Subject: Desktop robot arm for teaching

Hello,

We supply robotics kits to schools and colleges. We need a desktop servo robot arm with four axes and a two-finger gripper, for lessons in motion planning. We expect to sell 500 a year.

From the shoulder axis it should reach at least 370 mm to the fingertips. Standing upright on the bench, it must pass under a shelf at 600 mm. It must turn half a turn each way at the base. At full reach it must lift and hold 100 g. The gripper should take anything from a sheet of card to a 30 mm block without marking it.

Pupils carry the arm between benches, so it should weigh no more than 750 g without its mains adapter. Our benches have four M3 threaded holes on a 108 mm circle. The base and its electronics, cables apart, must fit a patch of 200 x 150 mm. Rooms are dry and indoors.

Our labs have 12 V, 6 A adapters with XT60 plugs. A computer plans the motion and connects by USB. It must know every joint's position at switch-on, without a homing run. Pupils will jam the arm. It should then keep its hold, and no lead or connector may be overloaded.

Teachers must be able to change a failed servo with a hand screwdriver. We may later sell light covers, so please leave a way to attach them without tools.

The maker is a small robotics firm. It has the usual suppliers for castings, mouldings, machined parts, sheet metal, printing, woodwork, rubber, springs, wire and electronics.

Regards,
Product manager, teaching kits

**Design reasoning**

**What 100 g at full stretch asks**

The load sits 50 mm along the fingers, which is 403 mm from the shoulder with the arm level. It adds 0.1 × 9.81 × 0.403 = 0.40 N m there. The empty arm asks about 0.82 N m, estimated from link weights. The elbow, wrist and gripper follow in the same way.

| Axis | Needed, N m | Servo, moving / static, N m |
|---|---|---|
| Base | acceleration and friction | 0.27 / 1.37 |
| Shoulder | 1.21 | 0.57 / 2.8 |
| Elbow | 0.64 | 0.27 / 1.37 |
| Wrist | 0.17 | 0.27 / 1.37 |
| Gripper | 0.27, for 2.7 N a finger at 50 mm | 0.27 / 1.37 |

Shoulder and elbow hold at under half their static ratings, but they exceed their moving ratings. At full reach they lift slowly and hold only briefly.

**Choices that set the layout**

| Question | Chosen | Rejected, and why |
|---|---|---|
| Where the drives sit | A servo at each joint | Belts from the base save about 0.24 N m at the shoulder (two 57 g servos at 140 and 290 mm), but add tensioning to every servo change |
| Shoulder servo | High-torque type | The standard type's 1.37 N m leaves 13 % over the load |
| Turntable support | Five rollers under its rim | The servo shaft alone would take the arm's whole tipping moment in bending |
| Fingers | Two pivots geared together | Parallel jaws keep their faces square, but need a linkage or slide for each finger |
| Board | Behind the base | The 64 mm square board is 88 mm across its corners, and the base servo fills the middle |

**Between the reach and the shelf**

The shoulder stands 102.6 mm above the bench. Shoulder to elbow is 139.9 mm along the tube, elbow to wrist 162.3 mm and wrist to fingertip 110.8 mm. That gives 413 mm of reach and 516 mm of height. The elbow axis stands 25.4 mm off the upper tube's line, so the forearm can fold back beside it.

The limbs are 15 mm carbon-fibre tubes with a 13.5 mm bore. The bore passes a lead's plug, which is 13.0 mm across its corners. At the shoulder's stall the tube sees 2,800 / 114 mm³ = 25 MPa.

**Forks that can't slip on their horns**

A fork straddles each arm servo. One cheek is driven; the other turns on an acetal idler over a brass bush. The driven cheek takes all the torque, so forks are 2 mm sheet where brackets are 1.5 mm.

Screws alone would let the cheek slip 0.11 mm either way in their clearance holes. At 8.35 mm radius that is 5 mm at the fingertips. Two 2 mm spring pins therefore carry the torque, at 2.8 / (2 × 0.00835) = 168 N each. They reach 1.5 mm into the cheek and press it with 168 / (2 × 1.5) = 56 MPa, against a yield of about 190 MPa. The idler floats 0.5 mm each way and follows the fork's width as bent.

**A turntable that spares the servo**

The base servo hangs under the deck with its output up. With the loaded arm level over one roller, that roller carries 1.21 / 0.0385 = 31 N. The lower deck plate is 2.7 mm thick because it sets roller height against the horn. A shim picked from 0.05 to 0.35 mm takes up the tolerances.

**Two fingers from one servo**

Two 32-tooth gears mesh at 25.4 mm, the pitch of the servo's own bosses. A 30 mm block held 50 mm out opens each finger about 17°. Resisting that wedge while carrying 100 g needs a friction coefficient of about 0.35 with the hand level and 0.5 with it pointing down, so the faces are foam. The fingers can close 2° past the point where the pads meet, which grips card.

**Leads and 3 A**

Five flat leads chain the board and servos; the two to the elbow and wrist pass through forks and tubes. Spare length under the deck pays out as the base turns. Plugs and fuse are rated 3 A, but five servos at peak torque draw 4.3 A. After half a second each servo drops to a stored limit: 1.1 + 0.6 + 3 × 0.3 = 2.6 A. Until then a 10 mΩ contact takes 4.3² × 0.01 × 0.5 = 0.09 J, which warms its 0.08 g or so of brass by about 3 K. The plugs' 3 A is a steady rating, so this doesn't overload them, and the 22 AWG cores bear 4.3 A steadily. Whether the very fast-acting fuse carries that half second isn't shown; if it blows, the arm drops.

The power plug sits 115 mm from the base's axis, well inside the arm's 413 mm reach, so pulling it is no safe way to stop. A boxed latching stop button, rated 6 A at 12 V DC, therefore comes between adapter and board, with 0.6 m of XT60 lead on the board's side, and can stand out of the arm's reach. The model doesn't have it yet. It cuts all five servos, while USB still feeds the board. The box stays with the adapter when the arm is carried.

**Pieces and how they are made**

At 500 arms a year, flat and bent metal parts need no press tools. Only the clips, at 6,000 a year in two sizes, earn a mould.

| Pieces | Material | Process and what it asks |
|---|---|---|
| Foot ring, deck plates, turntable | Phenolic laminate | Routed; pockets from one face; warnings to be printed on the turntable |
| Forks, brackets | Aluminium 5052-H32 | Laser-cut and bent; inside radius equal to thickness |
| Finger plates | Aluminium 5052-H32 | Laser-cut flat; turned over for the other hand |
| Tube clamps | Aluminium 7075-T6 | Milled and slit |
| Driving horns, gears | Aluminium 6061-T6 | Turned; driven bores broached, gears hobbed |
| Standoffs | Aluminium 6061-T6 | Sawn bar, tapped at both ends |
| Idler horns; bushes | Acetal; brass C360 | Turned |
| Board carrier | PA12 | Printed from powder; jaws spring along the layers |
| Clips | ABS | Injection moulded |
| Finger pads | Foam | Die-cut, holes cored |
| Adapter board | FR4 | Assembled circuit board |

Servos, tubes, bearings, pins, magnets, connectors, screws and the boxed stop button are bought.

**Building it and changing a servo**

1. Store each servo's address and current limit.
2. Build the foot, standoffs and deck with its servo and rollers. Snap on the board carrier.
3. Pin the turntable, horn and bracket together, pick the shim and fit the shoulder servo.
4. Build each limb flat on a plate, which sets its two axes parallel, and pinch the clamps. Thread the lead before fitting the servo. Build the hand aside, plugging in its servo's lead before the servo enters its bracket.
5. Hang each link over its servo, slide it onto the spline, then slip the idler into the gap.

Changing a shoulder, elbow or wrist servo starts by reversing step 5, and the pinned horn stays in its fork.

**Check against the brief**

| Target | Verdict |
|---|---|
| Reach 370 mm | Met: 413 mm |
| Under 600 mm | Met: 516 mm |
| Half a turn each way | Joint allows ±180°; lead's travel to be tested |
| Lift and hold 100 g at full reach | Missed for sustained work: shoulder and elbow exceed their moving ratings. Slow lifts and brief holds to be tested |
| Card to 30 mm, unmarked | Opening met; grip to be tested, and that the foam, 3.3 mm proud at the tips and 2.2 mm in the hollow behind them, keeps the plates' teeth off the block |
| 750 g | Met by estimate for the arm: 650 g, without adapter and stop box. Open: the buyer must say whether the box may count with the adapter |
| Bench holes | Met: four 3.6 mm slots on 108 mm |
| 200 x 150 mm patch | Met by base and board: about 166 x 100 mm. The stop box stands outside it, on the adapter's lead, and awaits the same answer |
| 12 V, XT60, USB | Met: XT60 and mini USB sockets; 4.3 A at peak of the adapter's 6 A |
| Position at switch-on | Missed at the base's two ends, which are one turn apart and read alike; met elsewhere by absolute encoders |
| Jam | Leads and plugs met: 4.3 A for half a second warms a contact by about 3 K, then 2.6 A. Keeping hold missed at full reach, where shoulder and elbow hold only briefly, and not shown elsewhere, as the fuse may blow; to be tested after changes 1 and 2 |
| Screwdriver servo change | Met with cross-recessed screws and hand-pulled plugs, but a new base servo may need another shim, and every new servo needs its settings stored |
| Covers | Magnets in the clips; hold to be tested |

These weak spots remain:

- There are no brakes, so the arm drops when power is cut, by the stop button too.
- An adapter also fits the board's inlet directly, which leaves out the stop button. The turntable is therefore also to read "Connect power through the stop button."
- The board is uncovered and the servos unsealed, which suits dry rooms only.
- The outstretched arm tips a loose base, so it must be screwed down. Four M3x8 screws are to come with it and reach 5 mm into the bench. The turntable is to read "Screw down before switching on. Fold the arm before loosening."
- A high-torque elbow would lift better, but still falls short at 0.57 N m. Only three of the five servos can be the same spare.

These changes aren't in the model yet, and all four hold up its release:

1. Choose shoulder and elbow servos with moving ratings of at least 1.5 and 0.8 N m, a quarter over the estimated loads, and gears that let the unpowered arm sink slowly. Rework the shoulder's load, brackets and weight, with 100 g left. Test that the arm, level and loaded, sinks too slowly to hurt a hand beneath it when the stop button is pressed.
2. Set these two servos' current limits so that all five still keep to 4.3 A at peak and 2.6 A after half a second. Test that the arm lifts and holds 100 g within them. Check the peak against the fuse's time-current curve, and fit a slower fuse if it would blow.
3. Let a peg under the turntable throw a switch with a forked lever at mid-travel, to tell its two ends apart. Work out how peg and lever fit the 1.5 mm gap above the deck, clear of the rollers and the lead, and how the board reads the switch.
4. Add the stop button and its lead, the bench screws and the turntable's warnings.

design.py (build123d, millimetres) builds the pieces and their assembly, and ends with product, the parts list, where each made piece names the folder of its shop programs. Its other words: bodies: what moves as one, the first standing still; joins: how the copies of a body hold; joints: a tree, each at 0 in the pose drawn; couples: gears, screws, belts and cables; cables: drawn only; order: each copy with the way it comes from, and how far; show: about six seconds of the product at work; stands: false if it is held, hung or bolted down; mounted: what a wall, door or bench holds; yearly: how many are made in a year; spec: the ratings, loads, sizes and flows of such a product; drives: what moves each axis; tools: tool points with their payload. Part 1 of 2:

FILE: design.py
"""Desktop servo arm: base, shoulder, elbow and wrist, with a geared two-finger gripper."""
import math
from fractions import Fraction

from build123d import *


INCH = 25.4

LEAN = 48  # of the upper arm, back from upright
UNFOLD = 2.5  # of the forearm, from parallel with the upper arm
WRIST_LIFT = 37.5
FINGER_OPEN = 10  # each finger

# Screws: 2-56 UNC in the servos' inserts and throughout the bracket system, M3 in standoffs, centres and pinch ears
UNC2, UNC2_CLEAR, M3, M3_CLEAR = 0.086 * INCH, 2.4, 3, 3.4
PITCH, TAP_DRILL = {UNC2: INCH / 56, M3: 0.5}, {UNC2: 1.8, M3: 2.5}
THREAD_NAMES = {UNC2: "UNC2", M3: "M3"}
UNC2_SCREWS = {"short": 3, "medium": 4, "long": 5}  # lengths, in sixteenths of an inch
PAN_HEADS = {UNC2: (4.2, 1.6), M3: (5.6, 2.4)}  # ASME B18.6.3 and ISO 7045: across, high
SUNK_HEAD = 6.72  # ISO 10642 M3
NUT_FLATS, NUT_H = 3 / 16 * INCH, INCH / 16  # ASME B18.6.3, 2-56
HORN_SCREW_HEAD, HORN_SCREW_LENGTH = (7, 1.8), 10
SPRING_PIN_D, SPRING_PIN_WALL, FORK_PIN_L, TABLE_PIN_L = 2, 0.4, 5, 8

# Hole pattern of the bracket system, on horns, forks, brackets and clamps
PATTERN_R = 16.7 / 2
PATTERN_BORE = 8
PLUG_SLOT = (13.8, 5, 1.6)  # long, wide, corner: across the bore of each web and clamp, it passes a bus plug nose first

# Servo: z is the output axis, and the case lies toward +x
SERVO_L, SERVO_W, SERVO_H, SERVO_CORNER = 51, 25, 38.3, 3
BOSS_PITCH = INCH  # from the output to the second pattern
SERVO_MID = BOSS_PITCH / 2
FIELD = SERVO_H / 2  # the raised middle of each broad face
SHEET = 1.5  # brackets lie flush on the lands beside the field
LAND = FIELD - SHEET
LAND_EDGE, LAND_MIDDLE, LAND_CORNER, LAND_ROUND = 6.2, 6.7, 18.9, 1.5
GRID = 0.75 * INCH / 2  # from the centre line to the inserts in the lands
INSERT_NEAR, INSERT_FAR = SERVO_MID - GRID, SERVO_MID + GRID  # from the middle of the case
INSERT_D = {UNC2: 3, M3: 4.4}
INSERT_L, INSERT_SUMP = {UNC2: 4, M3: 5}, 1
RECESS_D, RECESS_DEPTH = 10.5, 0.5
BOSS_FACE = FIELD - RECESS_DEPTH
SEAM_FRONT, SEAM_BACK, SEAM = 11.2, -9, 0.3
CASE_SCREW, CASE_SCREW_HEAD = (16.8, 9.8), (3.8, 1.5)
CASE_BLEND, FIELD_BLEND = 0.7, 0.5  # the first leads the case into its bracket
LABEL_W, LABEL_DEPTH, GATE_D = 18, 0.15, 1.6
LAMP_H, LAMP_WRAP, LAMP_WALL = 3.8, 5.5, 1
RIBS, RIB_PITCH, RIB_L, RIB_W, RIB_DEPTH = 6, 2.4, 22, 1.2, 0.6  # on the high-torque case
SPLINE_TEETH, SPLINE_D, SPLINE_ROOT, SPLINE_PLAY = 24, 5.8, 5.3, 0.04  # 24-tooth hobby servo spline
JOURNAL_D, JOURNAL_L, SHAFT_TOP, SHAFT_THREAD = 8, 7, 22, 9

# Bus sockets and plugs: four pins, Molex 5264 / 5268 pattern
CORES, PIN_PITCH, PIN_D = 4, 2.5, 0.7
SOCKET = (12.4, 4.9, 6)  # wide, high, deep
PLUG_W, PLUG_H, PLUG_IN, PLUG_OUT, PLUG_KEY, PLUG_GRIP = 11.4, 3.9, 4.8, 3, 0.8, 0.06
SOCKET_AT = (7.3, -8.4)  # x and z on each side of the servo
CORE_D = 1.4
SUPPLY_V, CONTACT_A, STALL_A = 12, 3, 4.3  # the last is all five servos together

# Horns, on the servo's z
HUB_D, HUB_FOOT = 9.5, BOSS_FACE + 0.2
HORN_D, HORN_BACK, HORN_FACE = 22, FIELD + 1.5, FIELD + 5
PILOT_D, PILOT_H = PATTERN_BORE - 0.2, 0.8  # on the driving horn; the centre screw bears on it
HORN_SEAT_D = 7.5
BUSH_D, BUSH_L, BUSH_PLAY, BUSH_BORE, END_PLAY = 6, 5.6, 0.05, 3.2, 0.1
IDLER_FLOAT = 0.5  # each way along its bush, so that the idler horn follows the fork's width as bent
IDLER_BACK, IDLER_SEAT = FIELD + IDLER_FLOAT, BOSS_FACE + BUSH_L - IDLER_FLOAT
SPLINE_LIFT = SHAFT_TOP - HUB_FOOT + 0.5  # takes a horn off its spline
BREAK = 0.3

# Brackets: the web's outer face is z = 0, and the flanges stand on it at either end of x
FORK_T = 2  # thicker than the brackets, as one cheek takes all of the shoulder's stall torque
BRACKET_W = 25
BRACKET_PLAY = 0.3  # over the servo's lands; the screws draw the flanges in
BRACKET_IN = LAND + BRACKET_PLAY / 2
WAIST = 1.2  # the web's edges step in between the bends
FORK_REACH = INCH  # from the web to the joint's axis
FORK_WINDOW_W, FORK_WINDOW_UP, FORK_WINDOW_IN, FORK_WINDOW_ROUND = 7, 14, 6.5, 1.5  # 12.8 clear across the bend, for a bus plug on edge
NARROW_REACH = 15  # from the web to the screws
WIDE_REACH = INCH - GRID
WIDE_W = 2 * INCH
WIDE_SLOT, WIDE_SLOT_AT = (6, 2.2), 8.5  # kept clear of the bend
TAB_OVER, TAB_UNDER, TAB_EDGE, TAB_ROUND = 3.1, 3.5, 6.4, 2
NOTCH_DEPTH, NOTCH_W = 0.5, 6.4  # in each edge of a flange, for the clip
CLIP_ON_FORK, CLIP_ON_BRACKET = 8.3, 6.8

# Magnet clips
CLIP_W, CLIP_GAP, CLIP_BAR, CLIP_LEG, CLIP_ROUND = 6, 1.7, 2, 1.4, 2.6
CLIP_LEDGE, CLIP_BARB, CLIP_NOSE, CLIP_PLAY = 0.8, 0.5, 1.2, 0.2
MAGNET_D, MAGNET_H, MAGNET_PITCH = 4.76, 0.8, INCH / 2
MAGNET_SEAT = CLIP_GAP + CLIP_BAR - MAGNET_H

# Tubes and their clamps
TUBE_D = 15
TUBE_BORE, TUBE_SEAT, CLAMP_BORE = 13.5, 15.1, 12  # the tube passes a bus plug, 13 across its corners
UPPER_TUBE, FORE_TUBE = 78, 75
CLAMP_D, CLAMP_L, CLAMP_FLOOR, CLAMP_LOBE_R, CLAMP_ROUND = 18.5, 15, 6, 2.2, 1.6
CLAMP_THREAD, CLAMP_DRILLED = 4.1, 5
EAR_W, EAR_R, EAR_AT, EAR_ROOT, SLIT = 9, 3.5, 12, 11.5, 1.5  # the ears draw the collar onto a tube that is 0.1 under size before they meet
CROSS_SLIT, CROSS_SLIT_TO = 0.5, 0  # sawn to the bore's axis, it frees the ears' half of the collar, which would not close on the tube otherwise

# Base
RING_R, RING_BORE_R, FOOT_T = 43, 32.5, 3
POSTS, POST_R, POST_D, POST_L = 5, 46.8, 5, 40
POST_THREAD, POST_DRILLED = 6.5, 7.5
LOBE = (51.5, 9.5, 14.5)  # reach, width at the tip and at the root
TOE = (62, 9.5, 16.5)
TOES, TOE_SLOT_R, TOE_SLOT = 4, 54, (5, 3.6)
PLATE_ROUND = 1.6
DECK_T, DECK_BORE, DECK_HEAD_HOLE, DECK_PLAY = 2.5, 24, 5, 0.2
ROLLER_R, ROLLER_D, ROLLER_W, ROLLER_RACE = 38.5, 8, 3, 5  # MR83 ball bearing
ROLLER_PIN_D, ROLLER_PIN_L = 3, 8
ROLLER_WINDOW, PIN_GROOVE = (11.4, 3.4), (10.6, 3.05)
TABLE_T = 3
SHIM_D, SHIM_BORE, SHIM_T = 8, 6, 0.2  # under the base horn; picked from 0.05 to 0.35, so that the turntable just turns all five rollers
DECK_Z = FOOT_T + POST_L
TABLE_Z = DECK_Z - LAND + SHIM_T + HORN_FACE
ROLLER_Z = TABLE_Z - ROLLER_D / 2
SERVO_PLATE_T = ROLLER_Z - DECK_Z  # faced to size, as it sets the rollers' height over the servo

# Bus adapter board and its carrier
BOARD, BOARD_T, BOARD_CORNER, BOARD_X = 64, 1.6, 3, -81
BOARD_HOLES, BOARD_HOLE_D = (58, 49), 3.1
BOARD_SOCKET_PITCH, BOARD_SOCKET_Y = 16.5, 34.5
BOARD_SOCKET_L, BOARD_SOCKET_LEGS, LEG_HOLE = 7.9, 6.6, 0.85  # Molex 5268-04A
XT60, XT60_AT, XT60_PITCH, XT60_MOUTH, XT60_HOLE = (14, 15.5, 8.4), (-17.2, -12.7), 7.2, 16.4, 2.7  # AMASS XT60PW-M
USB, USB_AT = (9.3, 7.7, 4), (-28.3, 7)  # mini USB type B
CARRIER_H, JAW_D, JAW_GAP, JAW_LEAD = 10.5, 8.6, 3.7, 20  # each pair of jaws closes to JAW_GAP behind its standoff, and flares by JAW_LEAD degrees
JAW_OUTER_L, JAW_INNER_L = 3.2, 5
JAW_BORE = POST_D - 0.1  # the jaws stay sprung on their standoff
JAW_SLIT = (7, 1.8)  # back from the standoff's axis, and wide, so that the jaws can spring
CARRIER_BOSS_D, CARRIER_BOSS_H, CARRIER_ARM, GUSSET_TIP = 8, 7, 7, 4.5
RAIL_Y, RAIL_L, RAIL_W, RAIL_H, RAIL_TIP = 17, 42, 5, 7, 2
BOARD_INSERT_D, BOARD_INSERT_L = 4, 4

# Gripper; a finger has its pivot at the origin, x forward and y outward
GEAR_TEETH, MODULE, BACKLASH = 32, 0.8, 0.08
GEAR_SHIFT = (BOSS_PITCH / MODULE - GEAR_TEETH) / 2  # to mesh at the pitch of the servo's bosses
GEAR_D = MODULE * (GEAR_TEETH + 2 + 2 * GEAR_SHIFT)
GEAR_BACK, GEAR_FACE, GEAR_SEAT = FIELD + 2, FIELD + 6, BOSS_FACE + BUSH_L - END_PLAY
FINGER_L, FINGER_HUB_R, FINGER_BELLY, FINGER_TIP = 60, 12.2, (40, 5.8), -5
FINGER_HUB_PLAY = 0.4  # from a lower plate's hub to the tooth tips of the other finger's gear
FINGER_HUB_IN = BOSS_PITCH - GEAR_D / 2 - FINGER_HUB_PLAY  # on the side that turns past those teeth
FINGER_EDGE, FINGER_HEEL, FINGER_ROOT_R = -9.4, 17, 18
BITE_AT, BITE_R, BITE_FROM, BITE_TO, BITE_TEETH, TOOTH_H = (30.5, -40), 34.5, 62.5, 113, 12, 1.5
TIP_TEETH, TIP_PITCH, TIP_LAND = 2, 2.7, 3
FINGER_POSTS = [(24.8, 1.8), (50, -4.7)]
PAD_T, PAD_L, PAD_BITE_AT, PAD_BITE_R = 9, 59.5, (31.5, -33), 25.3
FINGER_SQUEEZE = 2  # degrees past the pads' meeting, which grips thin work

# Links
SHOULDER_Z = TABLE_Z + TABLE_T + NARROW_REACH + SERVO_MID + INSERT_FAR
UPPER_L = FORK_REACH + UPPER_TUBE + 2 * CLAMP_FLOOR + NARROW_REACH + GRID  # the elbow stands BOSS_PITCH off this line
FORE_L = FORK_REACH + FORE_TUBE + 2 * CLAMP_FLOOR + NARROW_REACH + SERVO_MID + INSERT_FAR
HAND_L = FORK_REACH + WIDE_REACH + GRID

SIDES = (-1, 1)
ON_FLOOR = (Align.CENTER, Align.CENTER, Align.MIN)
HANGING = (Align.CENTER, Align.CENTER, Align.MAX)


def polar(r, angle, about=(0, 0)):
    return about[0] + r * math.cos(math.radians(angle)), about[1] + r * math.sin(math.radians(angle))


def ring_of(r, count, start=0):
    return [polar(r, start + 360 * k / count) for k in range(count)]


def corners(x, y, about=0):
    return [(about + i * x, j * y) for i in SIDES for j in SIDES]


PATTERN = ring_of(PATTERN_R, 4)
PIN_HOLES = ring_of(PATTERN_R, 2, -45)
PINS = [(k - (CORES - 1) / 2) * PIN_PITCH for k in range(CORES)]
POST_ANGLES = [360 * k / POSTS for k in range(POSTS)]
DECK_SCREWS = corners(INSERT_FAR, GRID, -SERVO_MID)


def round_corners(sketch, radius, where=lambda v: True):
    """The sketch with those of its sharp corners rounded that 'where' picks."""
    face = sketch.face()
    def sharp(v):
        a, b = [e.tangent_at(0 if (e @ 0 - Vector(v)).length < 1e-4 else 1) for e in face.edges() if min((e @ t - Vector(v)).length for t in (0, 1)) < 1e-4]
        return abs(a.dot(b)) < 0.99
    return face.fillet_2d(radius, [v for v in face.outer_wire().vertices() if where(v) and sharp(v)])


# ---------------------------------------------------------------- servo (bought)

def servo_outline():
    with BuildSketch() as s:
        with Locations((SERVO_MID, 0)):
            RectangleRounded(SERVO_L, SERVO_W, SERVO_CORNER)
    return s.sketch


def servo_lands(inset=0):
    """The six lands of a broad face, each running out past the case."""
    size = SERVO_W / 2
    with BuildSketch() as s:
        with Locations(*corners(LAND_CORNER + inset + size / 2, LAND_EDGE + inset + size / 2, SERVO_MID)):
            RectangleRounded(size, size, LAND_ROUND)
        with Locations(*[(SERVO_MID, j * (LAND_EDGE + inset + size / 2)) for j in SIDES]):
            RectangleRounded(2 * (LAND_MIDDLE - inset), size, LAND_ROUND)
    return s.sketch


def servo_inserts():
    """Thread, mouth and side (1 is the output's face) of each brass insert."""
    out = []
    for side in SIDES:
        out += [(UNC2, (x, y, side * LAND), side) for far in (INSERT_NEAR, INSERT_FAR) for x, y in corners(far, GRID, SERVO_MID)]
        for boss in (BOSS_PITCH,) if side > 0 else (0, BOSS_PITCH):
            out += [(UNC2, (boss + x, y, side * FIELD), side) for x, y in PATTERN] + [(M3, (boss, 0, side * BOSS_FACE), side)]
    return out


def servo_sockets():
    """The mouth of each bus socket, z outward and x along the pins."""
    return [Location(Plane((SOCKET_AT[0], j * SERVO_W / 2, SOCKET_AT[1]), x_dir=(1, 0, 0), z_dir=(0, j, 0))) for j in SIDES]


def make_lamp_window():
    with BuildPart() as p:
        with BuildSketch(Plane.XY.offset(SEAM_BACK)):
            add(servo_outline())
            with Locations((SERVO_MID, 0)):
                RectangleRounded(SERVO_L - 2 * LAMP_WALL, SERVO_W - 2 * LAMP_WALL, SERVO_CORNER - LAMP_WALL, mode=Mode.SUBTRACT)
            with Locations((SERVO_MID + LAMP_WRAP, 0)):
                Rectangle(SERVO_L, 2 * SERVO_W, mode=Mode.SUBTRACT)
        extrude(amount=-LAMP_H)
    return p.part


def cross_recess(d, top):
    """The cross in a screw head of diameter d."""
    with BuildPart() as p:
        for plane in (Plane.XZ, Plane.YZ):
            with BuildSketch(plane):
                Polygon((-0.32 * d, top), (-0.08 * d, top - 0.22 * d), (0.08 * d, top - 0.22 * d), (0.32 * d, top), align=None)
            extrude(amount=0.07 * d, both=True)
    return p.part


def make_servo_case(ribbed=False):
    head_d, head_h = CASE_SCREW_HEAD
    with BuildPart() as field:
        with BuildSketch():
            add(servo_outline())
            add(servo_lands(), mode=Mode.SUBTRACT)
        extrude(amount=FIELD, both=True)
        fillet([e for e in field.edges() if abs(e.center().Z) > LAND], FIELD_BLEND)
    with BuildPart() as p:
        extrude(servo_outline(), amount=LAND, both=True)
        fillet([e for e in p.edges() if abs(e.center().Z) > LAND / 2], CASE_BLEND)
        add(field.part)
        for side in SIDES:
            with Locations(*[(x, 0, side * FIELD) for x in (0, BOSS_PITCH)]):
                Cylinder(RECESS_D / 2, 2 * RECESS_DEPTH, mode=Mode.SUBTRACT)
            with Locations((SERVO_MID, 0, side * FIELD)):  # the mould's gate
                Cylinder(GATE_D / 2, RECESS_DEPTH, mode=Mode.SUBTRACT)
        with Locations((SERVO_MID - SERVO_L / 2, 0, (SEAM_FRONT + SEAM_BACK) / 2)):  # sunk for the label
            Box(2 * LABEL_DEPTH, LABEL_W, SEAM_FRONT - SEAM_BACK, mode=Mode.SUBTRACT)
        for z in (SEAM_FRONT, SEAM_BACK):  # between the three sections of the case
            with BuildSketch(Plane.XY.offset(z)):
                add(servo_outline())
                with Locations((SERVO_MID, 0)):
                    RectangleRounded(SERVO_L - SEAM, SERVO_W - SEAM, SERVO_CORNER, mode=Mode.SUBTRACT)
            extrude(amount=SEAM, mode=Mode.SUBTRACT)
        with Locations(*[(x, y, head_h + 0.1 - FIELD) for x, y in corners(*CASE_SCREW, SERVO_MID)]):  # the four case screws
            Cylinder(head_d / 2 + 0.4, 2 * head_h, align=HANGING, mode=Mode.SUBTRACT)
            Cylinder(head_d / 2, head_h, align=HANGING)
            add(Rot(180, 0, 0) * cross_recess(head_d, head_h + 0.1), mode=Mode.SUBTRACT)
        for d in (UNC2, M3):
            with Locations(*[(x, y, z - side * INSERT_L[d] / 2) for size, (x, y, z), side in servo_inserts() if size == d]):
                Cylinder(INSERT_D[d] / 2, INSERT_L[d], mode=Mode.SUBTRACT)
            with Locations(*[(x, y, z - side * INSERT_L[d]) for size, (x, y, z), side in servo_inserts() if size == d]):
                Cylinder(d / 2 + 0.1, 2 * INSERT_SUMP, mode=Mode.SUBTRACT)
        with Locations((0, 0, BOSS_FACE)):
            Cylinder((JOURNAL_D + BUSH_PLAY) / 2, JOURNAL_L, align=HANGING, mode=Mode.SUBTRACT)
        with Locations(*servo_sockets()):
            Box(*SOCKET, align=HANGING, mode=Mode.SUBTRACT)
        add(make_lamp_window(), mode=Mode.SUBTRACT)
        if ribbed:
            end = SERVO_MID + SERVO_L / 2
            with Locations(*[(end - RIB_L / 2, j * SERVO_W / 2, (k - (RIBS - 1) / 2) * RIB_PITCH) for k in range(RIBS) for j in SIDES]):
                Box(RIB_L, 2 * RIB_DEPTH, RIB_W, mode=Mode.SUBTRACT)
    return p.part


def make_insert(d, outside, length):
    with BuildPart() as p:
        Cylinder(outside / 2, length, align=HANGING)
        Hole(d / 2)
    return p.part


def spline_points(play=0):
    return [polar((SPLINE_ROOT if k % 2 else SPLINE_D) / 2 - play, 180 * k / SPLINE_TEETH) for k in range(2 * SPLINE_TEETH)]


def make_servo_output():
    with BuildPart() as p:
        with Locations((0, 0, HUB_FOOT)):
            Cylinder(JOURNAL_D / 2, JOURNAL_L + HUB_FOOT - BOSS_FACE - BUSH_PLAY, align=HANGING)
        with BuildSketch(Plane.XY.offset(HUB_FOOT)):
            Polygon(*spline_points(SPLINE_PLAY / 2), align=None)
        extrude(amount=SHAFT_TOP - HUB_FOOT)
        with Locations((0, 0, SHAFT_TOP)):
            Hole(M3 / 2, SHAFT_THREAD)
    return p.part


# ---------------------------------------------------------------- sockets and plugs (bought)

def plug_section(tight=0):
    """Two cut corners key the plug."""
    with BuildSketch() as s:
        Rectangle(PLUG_W - tight, PLUG_H - tight)
        chamfer(s.vertices().group_by(Axis.Y)[0], PLUG_KEY)
    return s.sketch


def make_socket(legs=False):
    with BuildPart() as p:
        Box(*SOCKET[:2], BOARD_SOCKET_L if legs else SOCKET[2], align=HANGING)
        extrude(plug_section(PLUG_GRIP), amount=-PLUG_IN, mode=Mode.SUBTRACT)
        with Locations(*[(x, 0, -PLUG_IN) for x in PINS]):
            Box(PIN_D, PIN_D, PLUG_IN - 1, align=ON_FLOOR)
        if legs:
            with Locations(*[(x, 0, -BOARD_SOCKET_LEGS) for x in PINS]):
                Cylinder(PIN_D / 2 - 0.05, SOCKET[1] / 2 + BOARD_T + 1, rotation=(90, 0, 0), align=ON_FLOOR)
    return p.part


def make_plug():
    with BuildPart() as p:
        extrude(plug_section(), amount=-PLUG_IN)
        Box(PLUG_W, PLUG_H, PLUG_OUT, align=ON_FLOOR)
        with Locations((0, 0, PLUG_OUT)):
            Box(SOCKET[0], PLUG_H, 1, align=HANGING)
        with Locations(*[(x, 0, -PLUG_IN) for x in PINS]):
            Box(PIN_D, PIN_D, PLUG_IN - 0.5, align=ON_FLOOR, mode=Mode.SUBTRACT)
        with Locations(*[(x, 0, PLUG_OUT) for x in PINS]):
            Box(CORE_D + 0.3, CORE_D + 0.9, 1, align=HANGING, mode=Mode.SUBTRACT)
    return p.part


def make_power_inlet():
    """XT60PW-M, with its mouth toward -x and the origin between its legs."""
    length, wide, high = XT60
    with BuildPart() as p:
        with BuildSketch(Plane.YZ.offset(-XT60_MOUTH)) as shroud:
            Rectangle(wide, high, align=(Align.CENTER, Align.MIN))
            chamfer(shroud.vertices().group_by(Axis.X)[-1], 2)
        extrude(amount=length)
        with BuildSketch(Plane.YZ.offset(-XT60_MOUTH)) as mouth:
            with Locations((0, high / 2)):
                Rectangle(wide - 2, high - 2)
            chamfer(mouth.vertices().group_by(Axis.X)[-1], 1.5)
        extrude(amount=length / 2, mode=Mode.SUBTRACT)
        with Locations((length - XT60_MOUTH - 4, -1, high)):
            Box(5, wide - 6, 0.8, mode=Mode.SUBTRACT)
        with Locations(*[(1.5, j * XT60_PITCH / 2, high / 2) for j in SIDES]):
            Cylinder(1.75, XT60_MOUTH + 0.5, rotation=(0, 90, 0), align=HANGING)
        with Locations(*[(0, j * XT60_PITCH / 2, high / 2) for j in SIDES]):
            Cylinder(XT60_HOLE / 2 - 0.1, high / 2 + BOARD_T + 1, align=HANGING)
    return p.part


def make_usb_socket():
    length, wide, high = USB
    with BuildPart() as p:
        Box(length, wide, high, align=ON_FLOOR)
        with BuildSketch(Plane.YZ.offset(-length / 2)) as mouth:
            with Locations((0, high / 2)):
                Rectangle(wide - 0.8, high - 0.8)
                chamfer(mouth.vertices().group_by(Axis.Y)[0], 0.8)
                Rectangle(wide - 2.6, 1, mode=Mode.SUBTRACT)
        extrude(amount=6, mode=Mode.SUBTRACT)
    return p.part


# ---------------------------------------------------------------- standard parts (bought)

def make_pan_screw(d, length, head=None):
    across, high = head or PAN_HEADS[d]
    with BuildPart() as p:
        with BuildSketch(Plane.XZ):
            with BuildLine():
                Polyline((0.3 * across, high), (0, high), (0, -length), (0.38 * d, -length), (d / 2, 0.12 * d - length), (d / 2, 0), (across / 2, 0), (across / 2, 0.4 * high))
                TangentArc((across / 2, 0.4 * high), (0.3 * across, high), tangent=(0, 1))
            make_face()
        revolve(axis=Axis.Z)
        add(cross_recess(PAN_HEADS[d][0], high), mode=Mode.SUBTRACT)
    return p.part


def make_sunk_screw(length):
    with BuildPart() as p:
        Cone(M3 / 2, SUNK_HEAD / 2, (SUNK_HEAD - M3) / 2, align=HANGING)
        Cylinder(M3 / 2, length, align=HANGING)
        with BuildSketch():
            RegularPolygon(1, 6, major_radius=False)
        extrude(amount=-1.2, mode=Mode.SUBTRACT)
    return p.part


def make_nut():
    with BuildPart() as p:
        with BuildSketch():
            RegularPolygon(NUT_FLATS / 2, 6, major_radius=False)
            Circle(UNC2 / 2, mode=Mode.SUBTRACT)
        extrude(amount=NUT_H)
    return p.part


def make_spring_pin(length):
    with BuildPart() as p:
        add(make_round(SPRING_PIN_D, length, SPRING_PIN_D - 2 * SPRING_PIN_WALL, SPRING_PIN_WALL / 2))
        Box(SPRING_PIN_D, SPRING_PIN_WALL / 2, length, align=(Align.MIN, Align.CENTER, Align.MIN), mode=Mode.SUBTRACT)
    return p.part


def make_round(d, length, bore=0, edge=0):
    """A pin, shim, magnet, bearing ring or length of tube, standing on z = 0."""
    with BuildPart() as p:
        Cylinder(d / 2, length, align=ON_FLOOR)
        if edge:
            chamfer(p.edges().filter_by(GeomType.CIRCLE), edge)
        if bore:
            Hole(bore / 2)
    return p.part


# ---------------------------------------------------------------- base

def lobed_outline(toes=False):
    """A disc with a lobe for each standoff, and on the foot a toe for each bench screw."""
    with BuildSketch() as s:
        Circle(RING_R)
        for (reach, tip, root), count, start in [(LOBE, POSTS, 0)] + [(TOE, TOES, 45)] * toes:
            foot = math.sqrt(RING_R**2 - root**2 / 4) - 0.5
            with PolarLocations(0, count, start):
                Polygon((foot, -root / 2), (reach, -tip / 2), (reach, tip / 2), (foot, root / 2), align=None)
    return round_corners(s.sketch, PLATE_ROUND)


def make_foot_ring():
    with BuildPart() as p:
        with BuildSketch():
            add(lobed_outline(toes=True))
            Circle(RING_BORE_R, mode=Mode.SUBTRACT)
            with PolarLocations(TOE_SLOT_R, TOES, 45):
                SlotOverall(*TOE_SLOT, mode=Mode.SUBTRACT)
        extrude(amount=FOOT_T)
        with Locations(*[(x, y, FOOT_T) for x, y in ring_of(POST_R, POSTS)]):  # this face lies on the bench
            CounterSinkHole(M3_CLEAR / 2, SUNK_HEAD / 2, counter_sink_angle=90)
    return p.part


def deck_plate(thick):
    """What the two top plates share: each holds half of every roller and its pin."""
    with BuildPart() as p:
        with BuildSketch():
            add(lobed_outline())
            with PolarLocations(POST_R, POSTS):
                Circle(M3_CLEAR / 2, mode=Mode.SUBTRACT)
            with PolarLocations(ROLLER_R, POSTS):
                SlotOverall(*ROLLER_WINDOW, rotation=90, mode=Mode.SUBTRACT)
        extrude(amount=thick)
        with BuildSketch(Plane.XY.offset(thick)):
            with PolarLocations(ROLLER_R, POSTS):
                SlotOverall(*PIN_GROOVE)
        extrude(amount=-ROLLER_PIN_D / 2, mode=Mode.SUBTRACT)
    return p.part


def field_opening():
    """Room for the raised field of the base servo, which lies toward -x."""
    with BuildSketch() as s:
        with Locations((SERVO_MID, 0)):
            Rectangle(SERVO_L + 2 * LAND_ROUND, SERVO_W + 2 * LAND_ROUND)
        add(servo_lands(DECK_PLAY), mode=Mode.SUBTRACT)
    return round_corners(s.sketch, LAND_ROUND - DECK_PLAY).rotate(Axis.Z, 180)


def make_servo_plate():
    with BuildPart() as p:
        add(deck_plate(SERVO_PLATE_T))
        extrude(field_opening(), amount=SERVO_PLATE_T, dir=(0, 0, 1), mode=Mode.SUBTRACT)
        with Locations(*DECK_SCREWS):
            Hole(UNC2_CLEAR / 2)
    return p.part


def horn_opening():
    """Room for the base horn, with a bay for each of the two front screw heads."""
    with BuildSketch() as s:
        Circle(DECK_BORE / 2)
        for x, y in DECK_SCREWS[2:]:
            SlotCenterPoint((x / 2, y / 2), (x, y), DECK_HEAD_HOLE)
    return s.sketch.face()


def make_roller_plate():
    with BuildPart() as p:
        add(deck_plate(DECK_T))
        extrude(horn_opening(), amount=DECK_T, dir=(0, 0, 1), mode=Mode.SUBTRACT)
        with Locations(*DECK_SCREWS[:2]):
            Hole(DECK_HEAD_HOLE / 2)
    return p.part


TABLE_HOLES = PATTERN + corners(INCH, PATTERN_R)


def make_turntable():
    with BuildPart() as p:
        Cylinder(RING_R, TABLE_T, align=ON_FLOOR)
        Hole(PATTERN_BORE / 2)
        with Locations(*TABLE_HOLES):
            Hole(UNC2_CLEAR / 2)
        with Locations(*PIN_HOLES):
            Hole(SPRING_PIN_D / 2)
    return p.part


def make_standoff(length):
    with BuildPart() as p:
        Cylinder(POST_D / 2, length, align=ON_FLOOR)
        chamfer(p.edges().filter_by(GeomType.CIRCLE), BREAK / 2)
        with Locations((0, 0, 0), (0, 0, length)):
            Cylinder(M3 / 2, 2 * POST_THREAD, mode=Mode.SUBTRACT)
            Cylinder(TAP_DRILL[M3] / 2, 2 * POST_DRILLED, mode=Mode.SUBTRACT)
    return p.part


def make_base_standoff():
    return make_standoff(POST_L)


BOARD_SCREWS = [(BOARD_X + BOARD_HOLES[0] / 2, j * BOARD_HOLES[1] / 2) for j in SIDES]


def jaw_opening():
    """A standoff's seat, with its mouth toward +x and the slit behind it."""
    lip = math.sqrt(JAW_BORE**2 - JAW_GAP**2) / 2
    flare = JAW_GAP / 2 + JAW_D * math.tan(math.radians(JAW_LEAD))
    slit_l, slit_w = JAW_SLIT
    with BuildSketch() as s:
        Circle(JAW_BORE / 2)
        Polygon((lip, -JAW_GAP / 2), (lip + JAW_D, -flare), (lip + JAW_D, flare), (lip, JAW_GAP / 2), align=None)
        with Locations((-slit_l / 2, 0)):
            SlotOverall(slit_l, slit_w)
    return s.sketch


def make_board_carrier():
    """Two pairs of open jaws stand on the foot and snap onto the rear standoffs; the board lies on two rails."""
    post_x, post_y = polar(POST_R, POST_ANGLES[2])
    boss_x, boss_y = BOARD_SCREWS[1]
    with BuildPart() as p:
        with BuildSketch(Plane.XY.shift_origin((post_x, post_y, 0))):
            Circle(JAW_D / 2)
            Rectangle(JAW_INNER_L, JAW_D / 2, align=(Align.MIN, Align.MAX))
            with Locations((JAW_OUTER_L, 0)):
                Rectangle(JAW_D, JAW_D, align=(Align.MIN, Align.MIN), mode=Mode.SUBTRACT)
        extrude(amount=CARRIER_H)
        with BuildSketch(Plane.XZ.offset(-post_y)):  # gusset
            Polygon((post_x, 0), (post_x, CARRIER_H), (boss_x - 2, CARRIER_H), (boss_x - 2, CARRIER_H - GUSSET_TIP), (post_x - JAW_D / 2, 0), align=None)
        extrude(amount=CARRIER_ARM / 2, both=True)
        with Locations((boss_x, boss_y, CARRIER_H)):
            Cylinder(CARRIER_BOSS_D / 2, CARRIER_BOSS_H, align=HANGING)
        with Locations((boss_x, boss_y / 2, CARRIER_H)):  # cross bar
            Box(RAIL_W, boss_y, RAIL_H, align=HANGING)
        with BuildSketch(Plane.XZ.offset(-RAIL_Y)):
            Polygon((boss_x, CARRIER_H - RAIL_H), (boss_x, CARRIER_H), (boss_x - RAIL_L, CARRIER_H), (boss_x - RAIL_L, CARRIER_H - RAIL_TIP), align=None)
        extrude(amount=RAIL_W / 2, both=True)
        with BuildSketch():
            with Locations((post_x, post_y)):
                add(jaw_opening())
        extrude(amount=CARRIER_H, mode=Mode.SUBTRACT)
        with Locations((boss_x, boss_y, CARRIER_H)):
            Hole(BOARD_INSERT_D / 2, BOARD_INSERT_L + 1)
        mirror(about=Plane.XZ)
    return p.part


def board_sockets():
    """The mouth of each of the six bus sockets, three to a side."""
    return [Location(Plane((k * BOARD_SOCKET_PITCH, j * BOARD_SOCKET_Y, BOARD_T + SOCKET[1] / 2), x_dir=(-j, 0, 0), z_dir=(0, j, 0))) for j in SIDES for k in (-1, 0, 1)]


def make_adapter_board():
    with BuildPart() as p:
        with BuildSketch():
            RectangleRounded(BOARD, BOARD, BOARD_CORNER)
            with GridLocations(*BOARD_HOLES, 2, 2):
                Circle(BOARD_HOLE_D / 2, mode=Mode.SUBTRACT)
            with Locations(*[(k * BOARD_SOCKET_PITCH + x, j * (BOARD_SOCKET_Y - BOARD_SOCKET_LEGS)) for j in SIDES for k in (-1, 0, 1) for x in PINS]):
                Circle(LEG_HOLE / 2, mode=Mode.SUBTRACT)
            with Locations(*[(XT60_AT[0], XT60_AT[1] + j * XT60_PITCH / 2) for j in SIDES]):
                Circle(XT60_HOLE / 2, mode=Mode.SUBTRACT)
        extrude(amount=BOARD_T)
    return p.part


# ---------------------------------------------------------------- horns and gears

def wheel(disc, back, face, seat, splined, hub=True, turn=0):
    """A disc with four tapped holes. The centre screw's seat is sunk in its face, or stands on it as a pilot."""
    with BuildPart() as p:
        with BuildSketch(Plane.XY.offset(back)):
            add(disc)
        extrude(amount=face - back)
        if hub:
            with Locations((0, 0, HUB_FOOT)):
                Cylinder(HUB_D / 2, back - HUB_FOOT, align=ON_FLOOR)
        with Locations((0, 0, face)):
            if seat > face:
                Cylinder(PILOT_D / 2, seat - face, align=ON_FLOOR)
            else:
                Hole(HORN_SEAT_D / 2, face - seat)
        with BuildSketch(Plane.XY.offset(HUB_FOOT)):
            if splined:
                Polygon(*spline_points(), align=None)
            else:
                Circle(BUSH_D / 2)
        extrude(amount=seat - HUB_FOOT, mode=Mode.SUBTRACT)
        with Locations(*[(x, y, back) for x, y in ring_of(PATTERN_R, 4, turn)]):
            Cylinder(UNC2 / 2, face - back, align=ON_FLOOR, mode=Mode.SUBTRACT)
    return p.part


def horn_disc():
    with BuildSketch() as s:
        Circle(HORN_D / 2)
    return s.sketch


def make_driving_horn():
    """The pilot centres a fork or the turntable, and two spring pins clock it and carry the torque."""
    with BuildPart() as p:
        add(wheel(horn_disc(), HORN_BACK, HORN_FACE, HORN_FACE + PILOT_H, splined=True))
        rings = p.edges().filter_by(GeomType.CIRCLE)
        chamfer(rings.group_by(SortBy.RADIUS)[-1] + rings.group_by(Axis.Z)[-1], BREAK)
        with Locations(*[(x, y, HORN_FACE) for x, y in PIN_HOLES]):
            Hole(SPRING_PIN_D / 2)
    return p.part


def make_idler_horn():
    """Without a hub, it slides in between the servo and the fork; the bush follows through the cheek."""
    with BuildPart() as p:
        add(wheel(horn_disc(), IDLER_BACK, HORN_FACE, IDLER_SEAT, splined=False, hub=False))
        chamfer(p.edges().filter_by(GeomType.CIRCLE).group_by(SortBy.RADIUS)[-1], BREAK)
    return p.part


def make_idler_bush():
    """Clamped by the centre screw; the idler turns on it with end play."""
    with BuildPart() as p:
        Cylinder((BUSH_D - BUSH_PLAY) / 2, BUSH_L, align=ON_FLOOR)
        chamfer(p.edges().filter_by(GeomType.CIRCLE), BREAK)
        Hole(BUSH_BORE / 2)
    return p.part


def gear_outline():
    """Involute teeth of 20 degrees, the first on +x."""
    pitch_r = MODULE * GEAR_TEETH / 2
    base_r, root_r, tip_r = pitch_r * math.cos(math.radians(20)), GEAR_D / 2 - 2.25 * MODULE, GEAR_D / 2
    thick = MODULE * (math.pi / 2 + 2 * GEAR_SHIFT * math.tan(math.radians(20))) - BACKLASH
    unroll = lambda r: math.tan(a := math.acos(min(base_r / r, 1))) - a
    half = lambda r: math.degrees(thick / (2 * pitch_r) + unroll(pitch_r) - unroll(r))
    with BuildSketch() as s:
        with BuildLine():
            for k in range(GEAR_TEETH):
                at, step = 360 * k / GEAR_TEETH, 360 / GEAR_TEETH
                for side in SIDES:
                    ThreePointArc(*[polar(r, at + side * half(r)) for r in (base_r, pitch_r, tip_r)])
                Line(polar(tip_r, at - half(tip_r)), polar(tip_r, at + half(tip_r)))
                Polyline(polar(base_r, at + half(base_r)), polar(root_r, at + half(root_r)), polar(root_r, at + step - half(root_r)), polar(base_r, at + step - half(base_r)))
        make_face()
    return s.sketch


IDLER_TURN = 180 / GEAR_TEETH  # the idler's holes lie under gaps, the driver's under teeth


def make_driving_gear():
    return wheel(gear_outline(), GEAR_BACK, GEAR_FACE, GEAR_SEAT, splined=True)


def make_idler_gear():
    return wheel(gear_outline(), GEAR_BACK, GEAR_FACE, GEAR_SEAT, splined=False, turn=IDLER_TURN)


# ---------------------------------------------------------------- brackets

def channel(inside, flange, web, thick=SHEET):
    """A U of sheet, 'inside' from the middle to each flange, bent to a radius of its thickness. The flange is drawn with its width along x and the web at y = 0."""
    outside, high = inside + thick, flange.bounding_box().max.Y
    with BuildPart() as p:
        with BuildSketch(Plane.XZ):
            with Locations((0, high)):
                RectangleRounded(2 * outside, 2 * high, 2 * thick)
                RectangleRounded(2 * inside, 2 * (high - thick), thick, mode=Mode.SUBTRACT)
        extrude(amount=WIDE_W, both=True)
        with BuildSketch(Plane.YZ):
            add(flange)
        extrude(amount=outside + 1, both=True, mode=Mode.INTERSECT)
        extrude(web, amount=2 * thick, dir=(0, 0, 1), mode=Mode.SUBTRACT)
    return p.part


def plug_slot():
    """On the diagonal that the screws and pins leave free."""
    with BuildSketch() as s:
        RectangleRounded(*PLUG_SLOT, rotation=45)
    return s.sketch


def web_openings(inside, wide, spare=(), thick=SHEET):
    """The hole pattern, and the waist in each edge."""
    with BuildSketch() as s:
        Circle(PATTERN_BORE / 2)
        add(plug_slot())
        with Locations(*PATTERN, *spare):
            Circle(UNC2_CLEAR / 2)
        half = inside - 2 * thick
        for j in SIDES:
            Polygon(*[(x, j * y) for x, y in [(-half, wide / 2), (WAIST - half, wide / 2 - WAIST), (half - WAIST, wide / 2 - WAIST), (half, wide / 2)][::j]], align=None)
    return s.sketch


def clip_notches(wide, at):
    with BuildSketch() as s:
        with Locations(*[(i * wide / 2, at) for i in SIDES]):
            Rectangle(2 * NOTCH_DEPTH, NOTCH_W)
    return s.sketch


def tabbed_flange(wide, reach, gaps, holes, clip_at):
    """Tabs lie on the servo's lands; the gaps between them take its field."""
    with BuildSketch() as s:
        Rectangle(wide, reach + TAB_OVER, align=(Align.CENTER, Align.MIN))
        with Locations(*[(x, reach - TAB_UNDER) for x in gaps]):
            Rectangle(2 * TAB_EDGE, reach, align=(Align.CENTER, Align.MIN), mode=Mode.SUBTRACT)
        fillet(s.vertices().group_by(Axis.Y)[-1], TAB_ROUND)
        fillet(s.vertices().group_by(Axis.Y)[1], SHEET / 2)
        with Locations(*[(x, reach) for x in holes]):
            Circle(UNC2_CLEAR / 2, mode=Mode.SUBTRACT)
        add(clip_notches(wide, clip_at), mode=Mode.SUBTRACT)
    return s.sketch


def make_narrow_bracket():
    """Fits the end of a servo, or one half of its side."""
    with BuildPart() as p:
        add(channel(BRACKET_IN, tabbed_flange(BRACKET_W, NARROW_REACH, [0], [-GRID, GRID], CLIP_ON_BRACKET), web_openings(BRACKET_IN, BRACKET_W)))
        with Locations(*PIN_HOLES):
            Hole(SPRING_PIN_D / 2)
    return p.part


def make_wide_bracket():
    with BuildSketch() as flange:
        add(tabbed_flange(WIDE_W, WIDE_REACH, [-SERVO_MID, SERVO_MID], [i * x for i in SIDES for x in (INSERT_NEAR, INSERT_FAR)], CLIP_ON_BRACKET))
        with Locations((0, WIDE_SLOT_AT)):
            SlotOverall(*WIDE_SLOT, rotation=90, mode=Mode.SUBTRACT)
    return channel(BRACKET_IN, flange.sketch, web_openings(BRACKET_IN, WIDE_W))


def make_fork():
    with BuildSketch() as cheek:
        Rectangle(BRACKET_W, FORK_REACH, align=(Align.CENTER, Align.MIN))
        with Locations((0, FORK_REACH)):
            Circle(BRACKET_W / 2)
            Circle(PATTERN_BORE / 2, mode=Mode.SUBTRACT)
            with PolarLocations(PATTERN_R, 4):
                Circle(UNC2_CLEAR / 2, mode=Mode.SUBTRACT)
            with PolarLocations(PATTERN_R, 4, 45):
                Circle(SPRING_PIN_D / 2, mode=Mode.SUBTRACT)
        add(clip_notches(BRACKET_W, CLIP_ON_FORK), mode=Mode.SUBTRACT)
    with BuildPart() as p:
        add(channel(HORN_FACE, cheek.sketch, web_openings(HORN_FACE, BRACKET_W, corners(SERVO_MID, PATTERN_R), FORK_T), FORK_T))
        with BuildSketch():  # a window through each bend lets the lead in
            with Locations(*[(i * (HORN_FACE + FORK_T), 0) for i in SIDES]):
                RectangleRounded(2 * FORK_WINDOW_IN, FORK_WINDOW_W, FORK_WINDOW_ROUND)
        extrude(amount=2 * FORK_T, mode=Mode.SUBTRACT)
        with BuildSketch(Plane.YZ):
            with Locations((0, FORK_T)):
                RectangleRounded(FORK_WINDOW_W, FORK_WINDOW_UP - FORK_T, FORK_WINDOW_ROUND, align=(Align.CENTER, Align.MIN))
        extrude(amount=HORN_FACE + FORK_T, both=True, mode=Mode.SUBTRACT)
    return p.part


def clip_section(thick):
    """Across a flange, whose outer face is y = 0: a bar over the lead, and a hook round each edge."""
    edge, top = BRACKET_W / 2 - NOTCH_DEPTH, CLIP_GAP + CLIP_BAR
    under = -thick - CLIP_PLAY
    with BuildSketch() as s:
        with BuildLine():
            Polyline((0, CLIP_GAP), (edge - CLIP_LEDGE, CLIP_GAP), (edge - CLIP_LEDGE, 0), (edge, 0), (edge, under), (edge - CLIP_BARB, under), (edge - CLIP_BARB, under - 0.2),
                     (edge + 0.2, under - CLIP_NOSE), (edge + CLIP_LEG, under - CLIP_NOSE), (edge + CLIP_LEG, top), (0, top), close=True)
        make_face()
        fillet(s.vertices().group_by(Axis.Y)[-1].sort_by(Axis.X)[-1], CLIP_ROUND)
        mirror(about=Plane.YZ)
    return s.sketch


def magnet_clip(thick):
    with BuildPart() as p:
        with BuildSketch(Plane.XZ):
            add(clip_section(thick))
        extrude(amount=CLIP_W / 2, both=True)
        with Locations(*[(i * MAGNET_PITCH / 2, 0, MAGNET_SEAT) for i in SIDES]):
            Cylinder((MAGNET_D + CLIP_PLAY) / 2, MAGNET_H, align=ON_FLOOR, mode=Mode.SUBTRACT)
    return p.part


def make_bracket_clip():
    return magnet_clip(SHEET)


def make_fork_clip():
    return magnet_clip(FORK_T)


# ---------------------------------------------------------------- tube clamp

def clamp_foot():
    """The end face, with a lobe round each screw."""
    with BuildSketch() as s:
        Circle(CLAMP_D / 2)
        with Locations(*PATTERN):
            Circle(CLAMP_LOBE_R)
    return round_corners(s.sketch, CLAMP_ROUND)


def clamp_collar():
    with BuildSketch() as s:
        Circle(CLAMP_D / 2)
        Rectangle(EAR_AT + EAR_R, EAR_W, align=(Align.MIN, Align.CENTER))
    return round_corners(s.sketch, CLAMP_ROUND, lambda v: 0 < v.X < EAR_AT)

def ear_edge():
    """The ear seen along its screw, from the open end round to its root."""
    screw = (EAR_AT, CLAMP_L - EAR_R)
    with BuildLine() as line:
        arc = CenterArc(screw, EAR_R, 90, -135)
        Line(arc @ 1, (EAR_ROOT, CLAMP_FLOOR))
    return line.wire()


def make_tube_clamp():
    pinch = Plane((EAR_AT, 0, CLAMP_L - EAR_R), z_dir=(0, 1, 0))
    with BuildPart() as p:
        extrude(clamp_foot(), amount=CLAMP_FLOOR, dir=(0, 0, 1))
        with BuildSketch(Plane.XY.offset(CLAMP_FLOOR)):
            add(clamp_collar())
        extrude(amount=CLAMP_L - CLAMP_FLOOR)
        with BuildSketch(Plane.XZ):
            with BuildLine():
                add(ear_edge())
                Polyline((EAR_ROOT, CLAMP_FLOOR), (2 * EAR_AT, CLAMP_FLOOR), (2 * EAR_AT, CLAMP_L), (EAR_AT, CLAMP_L))
            make_face()
        extrude(amount=EAR_W, both=True, mode=Mode.SUBTRACT)
        with Locations((0, 0, CLAMP_L)):
            CounterBoreHole(CLAMP_BORE / 2, TUBE_SEAT / 2, CLAMP_L - CLAMP_FLOOR)  # the floor stops the tube
            Cone(TUBE_SEAT / 2, TUBE_SEAT / 2 + BREAK, BREAK, align=HANGING, mode=Mode.SUBTRACT)
            with Locations((EAR_AT, 0)):
                Box(EAR_AT, SLIT, CLAMP_L - CLAMP_FLOOR, align=HANGING, mode=Mode.SUBTRACT)
        extrude(plug_slot(), amount=CLAMP_FLOOR, mode=Mode.SUBTRACT)
        with Locations((CROSS_SLIT_TO, 0, CLAMP_FLOOR)):
            Box(2 * EAR_AT, 2 * CLAMP_D, CROSS_SLIT, align=(Align.MIN, Align.CENTER, Align.MIN), mode=Mode.SUBTRACT)
        with Locations(pinch):
            Cylinder(M3 / 2, EAR_W, align=ON_FLOOR, mode=Mode.SUBTRACT)
            Cylinder(M3_CLEAR / 2, EAR_W, align=HANGING, mode=Mode.SUBTRACT)
        with Locations(*PATTERN):
            Cylinder(UNC2 / 2, CLAMP_THREAD, align=ON_FLOOR, mode=Mode.SUBTRACT)
            Cylinder(TAP_DRILL[UNC2] / 2, CLAMP_DRILLED, align=ON_FLOOR, mode=Mode.SUBTRACT)
    return p.part


# ---------------------------------------------------------------- fingers

def finger_outline(inner):
    """The hub, the curved back and the tip, closed along the given inner edge."""
    with BuildSketch() as s:
        with BuildLine():
            ThreePointArc((0, -FINGER_HUB_IN), (-FINGER_HUB_IN, 0), (0, FINGER_HUB_R))
            ThreePointArc((0, FINGER_HUB_R), FINGER_BELLY, (FINGER_L, FINGER_TIP))
            Polyline((FINGER_L, FINGER_TIP), *inner, (0, -FINGER_HUB_IN))
        make_face()
    return s.sketch


def serrated_edge():
    tip = [(FINGER_L - TIP_LAND - k * TIP_PITCH / 2, FINGER_EDGE + TOOTH_H * (k % 2)) for k in range(2 * TIP_TEETH + 1)]
    bite = [polar(BITE_R + TOOTH_H * (k % 2), BITE_FROM + (BITE_TO - BITE_FROM) * k / (2 * BITE_TEETH), BITE_AT) for k in range(2 * BITE_TEETH + 1)]
    return [(FINGER_L, FINGER_EDGE), *tip, *bite]


def servo_room():
    """What the pads and upper plates leave free, to swing round the servo."""
    with BuildSketch() as s:
        Circle(FINGER_ROOT_R)
        Polygon((-FINGER_ROOT_R, -FINGER_ROOT_R), (FINGER_HEEL, -FINGER_ROOT_R), (FINGER_HEEL, 0), (FINGER_HEEL - 3, FINGER_ROOT_R), (-FINGER_ROOT_R, FINGER_ROOT_R), align=None)
    return s.sketch


def make_lower_finger():
    with BuildPart() as p:
        with BuildSketch():
            add(round_corners(finger_outline(serrated_edge()), 1, lambda v: v.X > FINGER_L - 1))
            Circle(PATTERN_BORE / 2, mode=Mode.SUBTRACT)
            with Locations(*PATTERN):
                Circle(UNC2_CLEAR / 2, mode=Mode.SUBTRACT)
            with Locations(*FINGER_POSTS):
                Circle(M3_CLEAR / 2, mode=Mode.SUBTRACT)
        extrude(amount=SHEET / 2, both=True)
    return p.part


def make_upper_finger():
    with BuildSketch() as blade:
        add(finger_outline(serrated_edge()))
        add(servo_room(), mode=Mode.SUBTRACT)
    with BuildPart() as p:
        with BuildSketch():
            add(round_corners(blade.sketch, 1, lambda v: v.X > FINGER_L - 1 or v.Y > FINGER_HUB_R - 2))
            with Locations(*FINGER_POSTS):
                Circle(M3_CLEAR / 2, mode=Mode.SUBTRACT)
        extrude(amount=SHEET / 2, both=True)
    return p.part


def make_foam_pad():
    face = -SERVO_MID  # shut, the two fingers' pads meet
    with BuildPart() as p:
        with BuildSketch():
            add(finger_outline([(FINGER_L, face), (FINGER_HEEL - 1, face)]))
            add(servo_room(), mode=Mode.SUBTRACT)
            with Locations((PAD_L, 0)):
                Rectangle(FINGER_L, FINGER_L, align=(Align.MIN, Align.CENTER), mode=Mode.SUBTRACT)
            with Locations(PAD_BITE_AT):
                Circle(PAD_BITE_R, mode=Mode.SUBTRACT)
            with Locations(*FINGER_POSTS):
                Circle(POST_D / 2, mode=Mode.SUBTRACT)
        extrude(amount=PAD_T / 2, both=True)
    return p.part


def make_finger_standoff():
    return make_standoff(2 * PAD_T)


# ---------------------------------------------------------------- where everything goes

def frame(at, x, z):
    return Location(Plane(at, x_dir=x, z_dir=z))


def way(place, along=(0, 0, 1)):
    return [round(v, 5) for v in (place * Pos(*along)).position - place.position]


def spot(place, at=(0, 0, 0)):
    return [round(v, 3) for v in (place * Pos(*at)).position]


# Each link has x along it and y on its joint's axis
BASE = Location()
TABLE = Pos(0, 0, TABLE_Z) * Rot(0, 0, 90)  # x along the shoulder's axis
UPPER = Pos(0, 0, SHOULDER_Z) * Rot(0, -90 - LEAN, 0)
FORE = UPPER * Pos(UPPER_L, 0, -BOSS_PITCH) * Rot(0, 180 - UNFOLD, 0)
HAND = FORE * Pos(FORE_L, 0, 0) * Rot(0, -WRIST_LIFT, 0)
FLIP = Rot(180, 0, 0)
BOARD_AT = Pos(BOARD_X, 0, FOOT_T + CARRIER_H)
SERVO = {
    "base": frame((0, 0, DECK_Z - LAND), (-1, 0, 0), (0, 0, 1)),
    "shoulder": frame((0, 0, SHOULDER_Z), (0, 0, -1), (0, -1, 0)),
    "elbow": UPPER * frame((UPPER_L, 0, -BOSS_PITCH), (0, 0, 1), (0, -1, 0)),
    "wrist": FORE * frame((FORE_L, 0, 0), (-1, 0, 0), (0, -1, 0)),
    "gripper": HAND * frame((HAND_L, -SERVO_MID, 0), (0, 1, 0), (0, 0, -1)),
}
FINGER = {j: HAND * Pos(HAND_L, j * SERVO_MID, 0) * Rot(0, 0, j * FINGER_OPEN) for j in SIDES}
ROLLERS = [Rot(0, 0, a) * frame((ROLLER_R, 0, ROLLER_Z), (0, 1, 0), (1, 0, 0)) for a in POST_ANGLES]

places, bodies, joins = {}, {"base": []}, []
stacks = [[]]  # the steps of the whole, then those of each group that is being built aside
motors = {}  # each joint's case and output
brackets = []  # the place and name of each fork and bracket


def copy(piece, body, place):
    places.setdefault(piece, []).append(place)
    name = f"{piece}-{len(places[piece])}"
    bodies.setdefault(body, []).append(name)
    return name


def step(names, place=None, along=(0, 0, 1), travel=20):
    stacks[-1].append({"put": names, "from": way(place, along), "travel": travel} if place and stacks[-1] else {"put": names})


def put(piece, body, *at, along=(0, 0, 1), travel=20):
    """Fits copies of a piece, each from its own +z unless told otherwise."""
    names = [copy(piece, body, place) for place in at]
    for direction in dict.fromkeys(tuple(way(place, along)) for place in at):
        alike = [k for k, place in enumerate(at) if tuple(way(place, along)) == direction]
        step([names[k] for k in alike], at[alike[0]], along, travel)
    return names


def begin():
    """What follows is built aside, up to end()."""
    stacks.append([])


def end(group, place, along=(0, 0, 1), travel=40, first=None):
    """'first' is a short move off its place, before the long one."""
    steps = stacks.pop()
    way_in = {"path": [way(place, first), [travel * v for v in way(place, along)]]} if first else {"from": way(place, along), "travel": travel}
    stacks[-1] += [{"group": group, "steps": steps}, {"put": ["@" + group], **way_in}]


def fit_servo(joint, body, moving, output, along, plugs=(0, 1)):
    at, kind = SERVO[joint], "High-torque servo" if joint == "shoulder" else "Servo"
    unit = [copy(f"{kind} case", body, at), copy(f"{kind} output", moving, output), copy(f"{kind} lamp window", body, at)]
    sockets = [copy(f"{kind} socket", body, at * s) for s in servo_sockets()]
    inserts = [copy(f"{kind} insert {THREAD_NAMES[d]}", body, at * Pos(*mouth) * Rot(90 - 90 * side, 0, 0)) for d, mouth, side in servo_inserts()]
    step(unit + sockets + inserts, at, along, 45)
    motors[joint] = unit[:2]
    for k in plugs:
        joins.append([put("Bus plug", body, at * servo_sockets()[k], travel=6)[0], sockets[k], "press"])  # a friction lock that unplugs by hand


def fit_idler(piece, body, moving, at, along):
    put(piece, moving, at, along=along, travel=25)
    put("Idler bush", body, at * Pos(0, 0, BOSS_FACE))
    put("Horn screw", body, at * Pos(0, 0, BOSS_FACE + BUSH_L))


def fit_pins(piece, body, horn_at, through):
    """Driven in from the outer face, down to the back of the horn."""
    joins.extend([pin, name, "press"] for pin in put(piece, body, *[horn_at * Pos(x, y, HORN_BACK) for x, y in PIN_HOLES]) for name in through)


def facing(link, j):
    """On a link's axis, z toward the side j."""
    return link * frame((0, 0, 0), (1, 0, 0), (0, j, 0))


def name_of(bracket):
    return next(name for place, name in brackets if place == bracket)


def fit_clips(piece, body, bracket, outside, high):
    for i in SIDES:
        at = bracket * frame((i * outside, 0, high), (0, 1, 0), (i, 0, 0))
        begin()
        clip = put(piece, body, at)[0]
        joins.extend([m, clip, "glue"] for m in put("Magnet", body, *[at * Pos(k * MAGNET_PITCH / 2, 0, MAGNET_SEAT) for k in SIDES]))
        end(clip.lower(), at, travel=10)
        joins.append([clip, name_of(bracket), "snap"])


def flange_screws(body, bracket, reach, across):
    put("Screw UNC2 short", body, *[bracket * frame((i * (BRACKET_IN + SHEET), y, reach), (0, 1, 0), (i, 0, 0)) for i in SIDES for y in across])


def fit_jointed_servo(joint, body, moving, link, bracket, along):
    """A servo in a narrow bracket; its output turns with the next link."""
    fit_servo(joint, body, moving, facing(link, -1), along)
    flange_screws(body, bracket, NARROW_REACH, (-GRID, GRID))
    fit_clips("Bracket clip", body, bracket, BRACKET_IN + SHEET, CLIP_ON_BRACKET)


def fit_bracket(piece, body, at):
    brackets.append((at, put(piece, body, at)[0]))
    return at


def fit_clamp(body, bracket, at, thick):
    clamp = put("Tube clamp", body, at)[0]
    put("Screw UNC2 short", body, *[bracket * Pos(x, y, thick) for x, y in PATTERN], travel=10)
    return clamp


def fork_on(link):
    return link * frame((FORK_REACH, 0, 0), (0, 1, 0), (-1, 0, 0))


def cheek_screws(body, link, j):
    put("Screw UNC2 medium", body, *[facing(link, j) * Pos(0, k * PATTERN_R, HORN_FACE + FORK_T) for k in SIDES])


def fit_driving_horn(body, link):
    """In the fork, while that is still loose."""
    at = facing(link, -1)
    horn = put("Driving horn", body, at, along=(0, 0, -1), travel=10)[0]
    fit_pins("Spring pin 2x5", body, at, [horn, name_of(fork_on(link))])
    cheek_screws(body, link, -1)


def hang(body, on, link, along):
    """The link goes over the servo with room to spare, and sideways onto its spline; then the idler fills the gap."""
    end(body, link, along, first=(0, -SPLINE_LIFT, 0))
    put("Horn screw", body, facing(link, -1) * Pos(0, 0, HORN_FACE + PILOT_H))
    fit_idler("Idler horn", on, body, facing(link, 1), (0, -1, 0))
    cheek_screws(body, link, 1)
    fit_clips("Fork clip", body, fork_on(link), HORN_FACE + FORK_T, CLIP_ON_FORK)


def fit_limb(body, link, tube, length, ear):
    """Fork, clamp, tube, clamp and bracket in a row; gives the bracket's place.
    Fork and bracket are equally wide: laid on a flat plate, ears up, while the clamps are pinched, they set the two axes parallel."""
    far = FORK_REACH + length + 2 * CLAMP_FLOOR
    clamps = [link * frame((FORK_REACH, 0, 0), (0, 0, ear), (1, 0, 0)), link * frame((far, 0, 0), (0, 0, ear), (-1, 0, 0))]
    names = [fit_clamp(body, fit_bracket("Fork", body, fork_on(link)), clamps[0], FORK_T)]
    fit_driving_horn(body, link)
    tube = put(tube, body, clamps[0] * Pos(0, 0, CLAMP_FLOOR))[0]
    begin()
    bracket = fit_bracket("Narrow bracket", body, link * frame((far, 0, 0), (0, 1, 0), (1, 0, 0)))
    names.append(fit_clamp(body, bracket, clamps[1], SHEET))
    end(f"{body} end", bracket, travel=20)
    put("Screw M3x10", body, *[at * frame((EAR_AT, -EAR_W / 2, CLAMP_L - EAR_R), (1, 0, 0), (0, -1, 0)) for at in clamps])
    joins.extend([name, tube, "clamp"] for name in names)
    return bracket


# Base
POST_AT = [Pos(x, y) for x, y in ring_of(POST_R, POSTS)]
put("Foot ring", "base", Pos(0, 0, FOOT_T) * FLIP)
posts = put("Base standoff", "base", *[at * Pos(0, 0, FOOT_T) for at in POST_AT])
put("Countersunk screw M3x8", "base", *[at * FLIP for at in POST_AT])
begin()
put("Servo plate", "base", Pos(0, 0, DECK_Z))
fit_servo("base", "base", "turntable", Pos(0, 0, DECK_Z - LAND), (0, 0, -1))
put("Screw UNC2 medium", "base", *[Pos(x, y, ROLLER_Z) for x, y in DECK_SCREWS])
end("deck", BASE, travel=50)
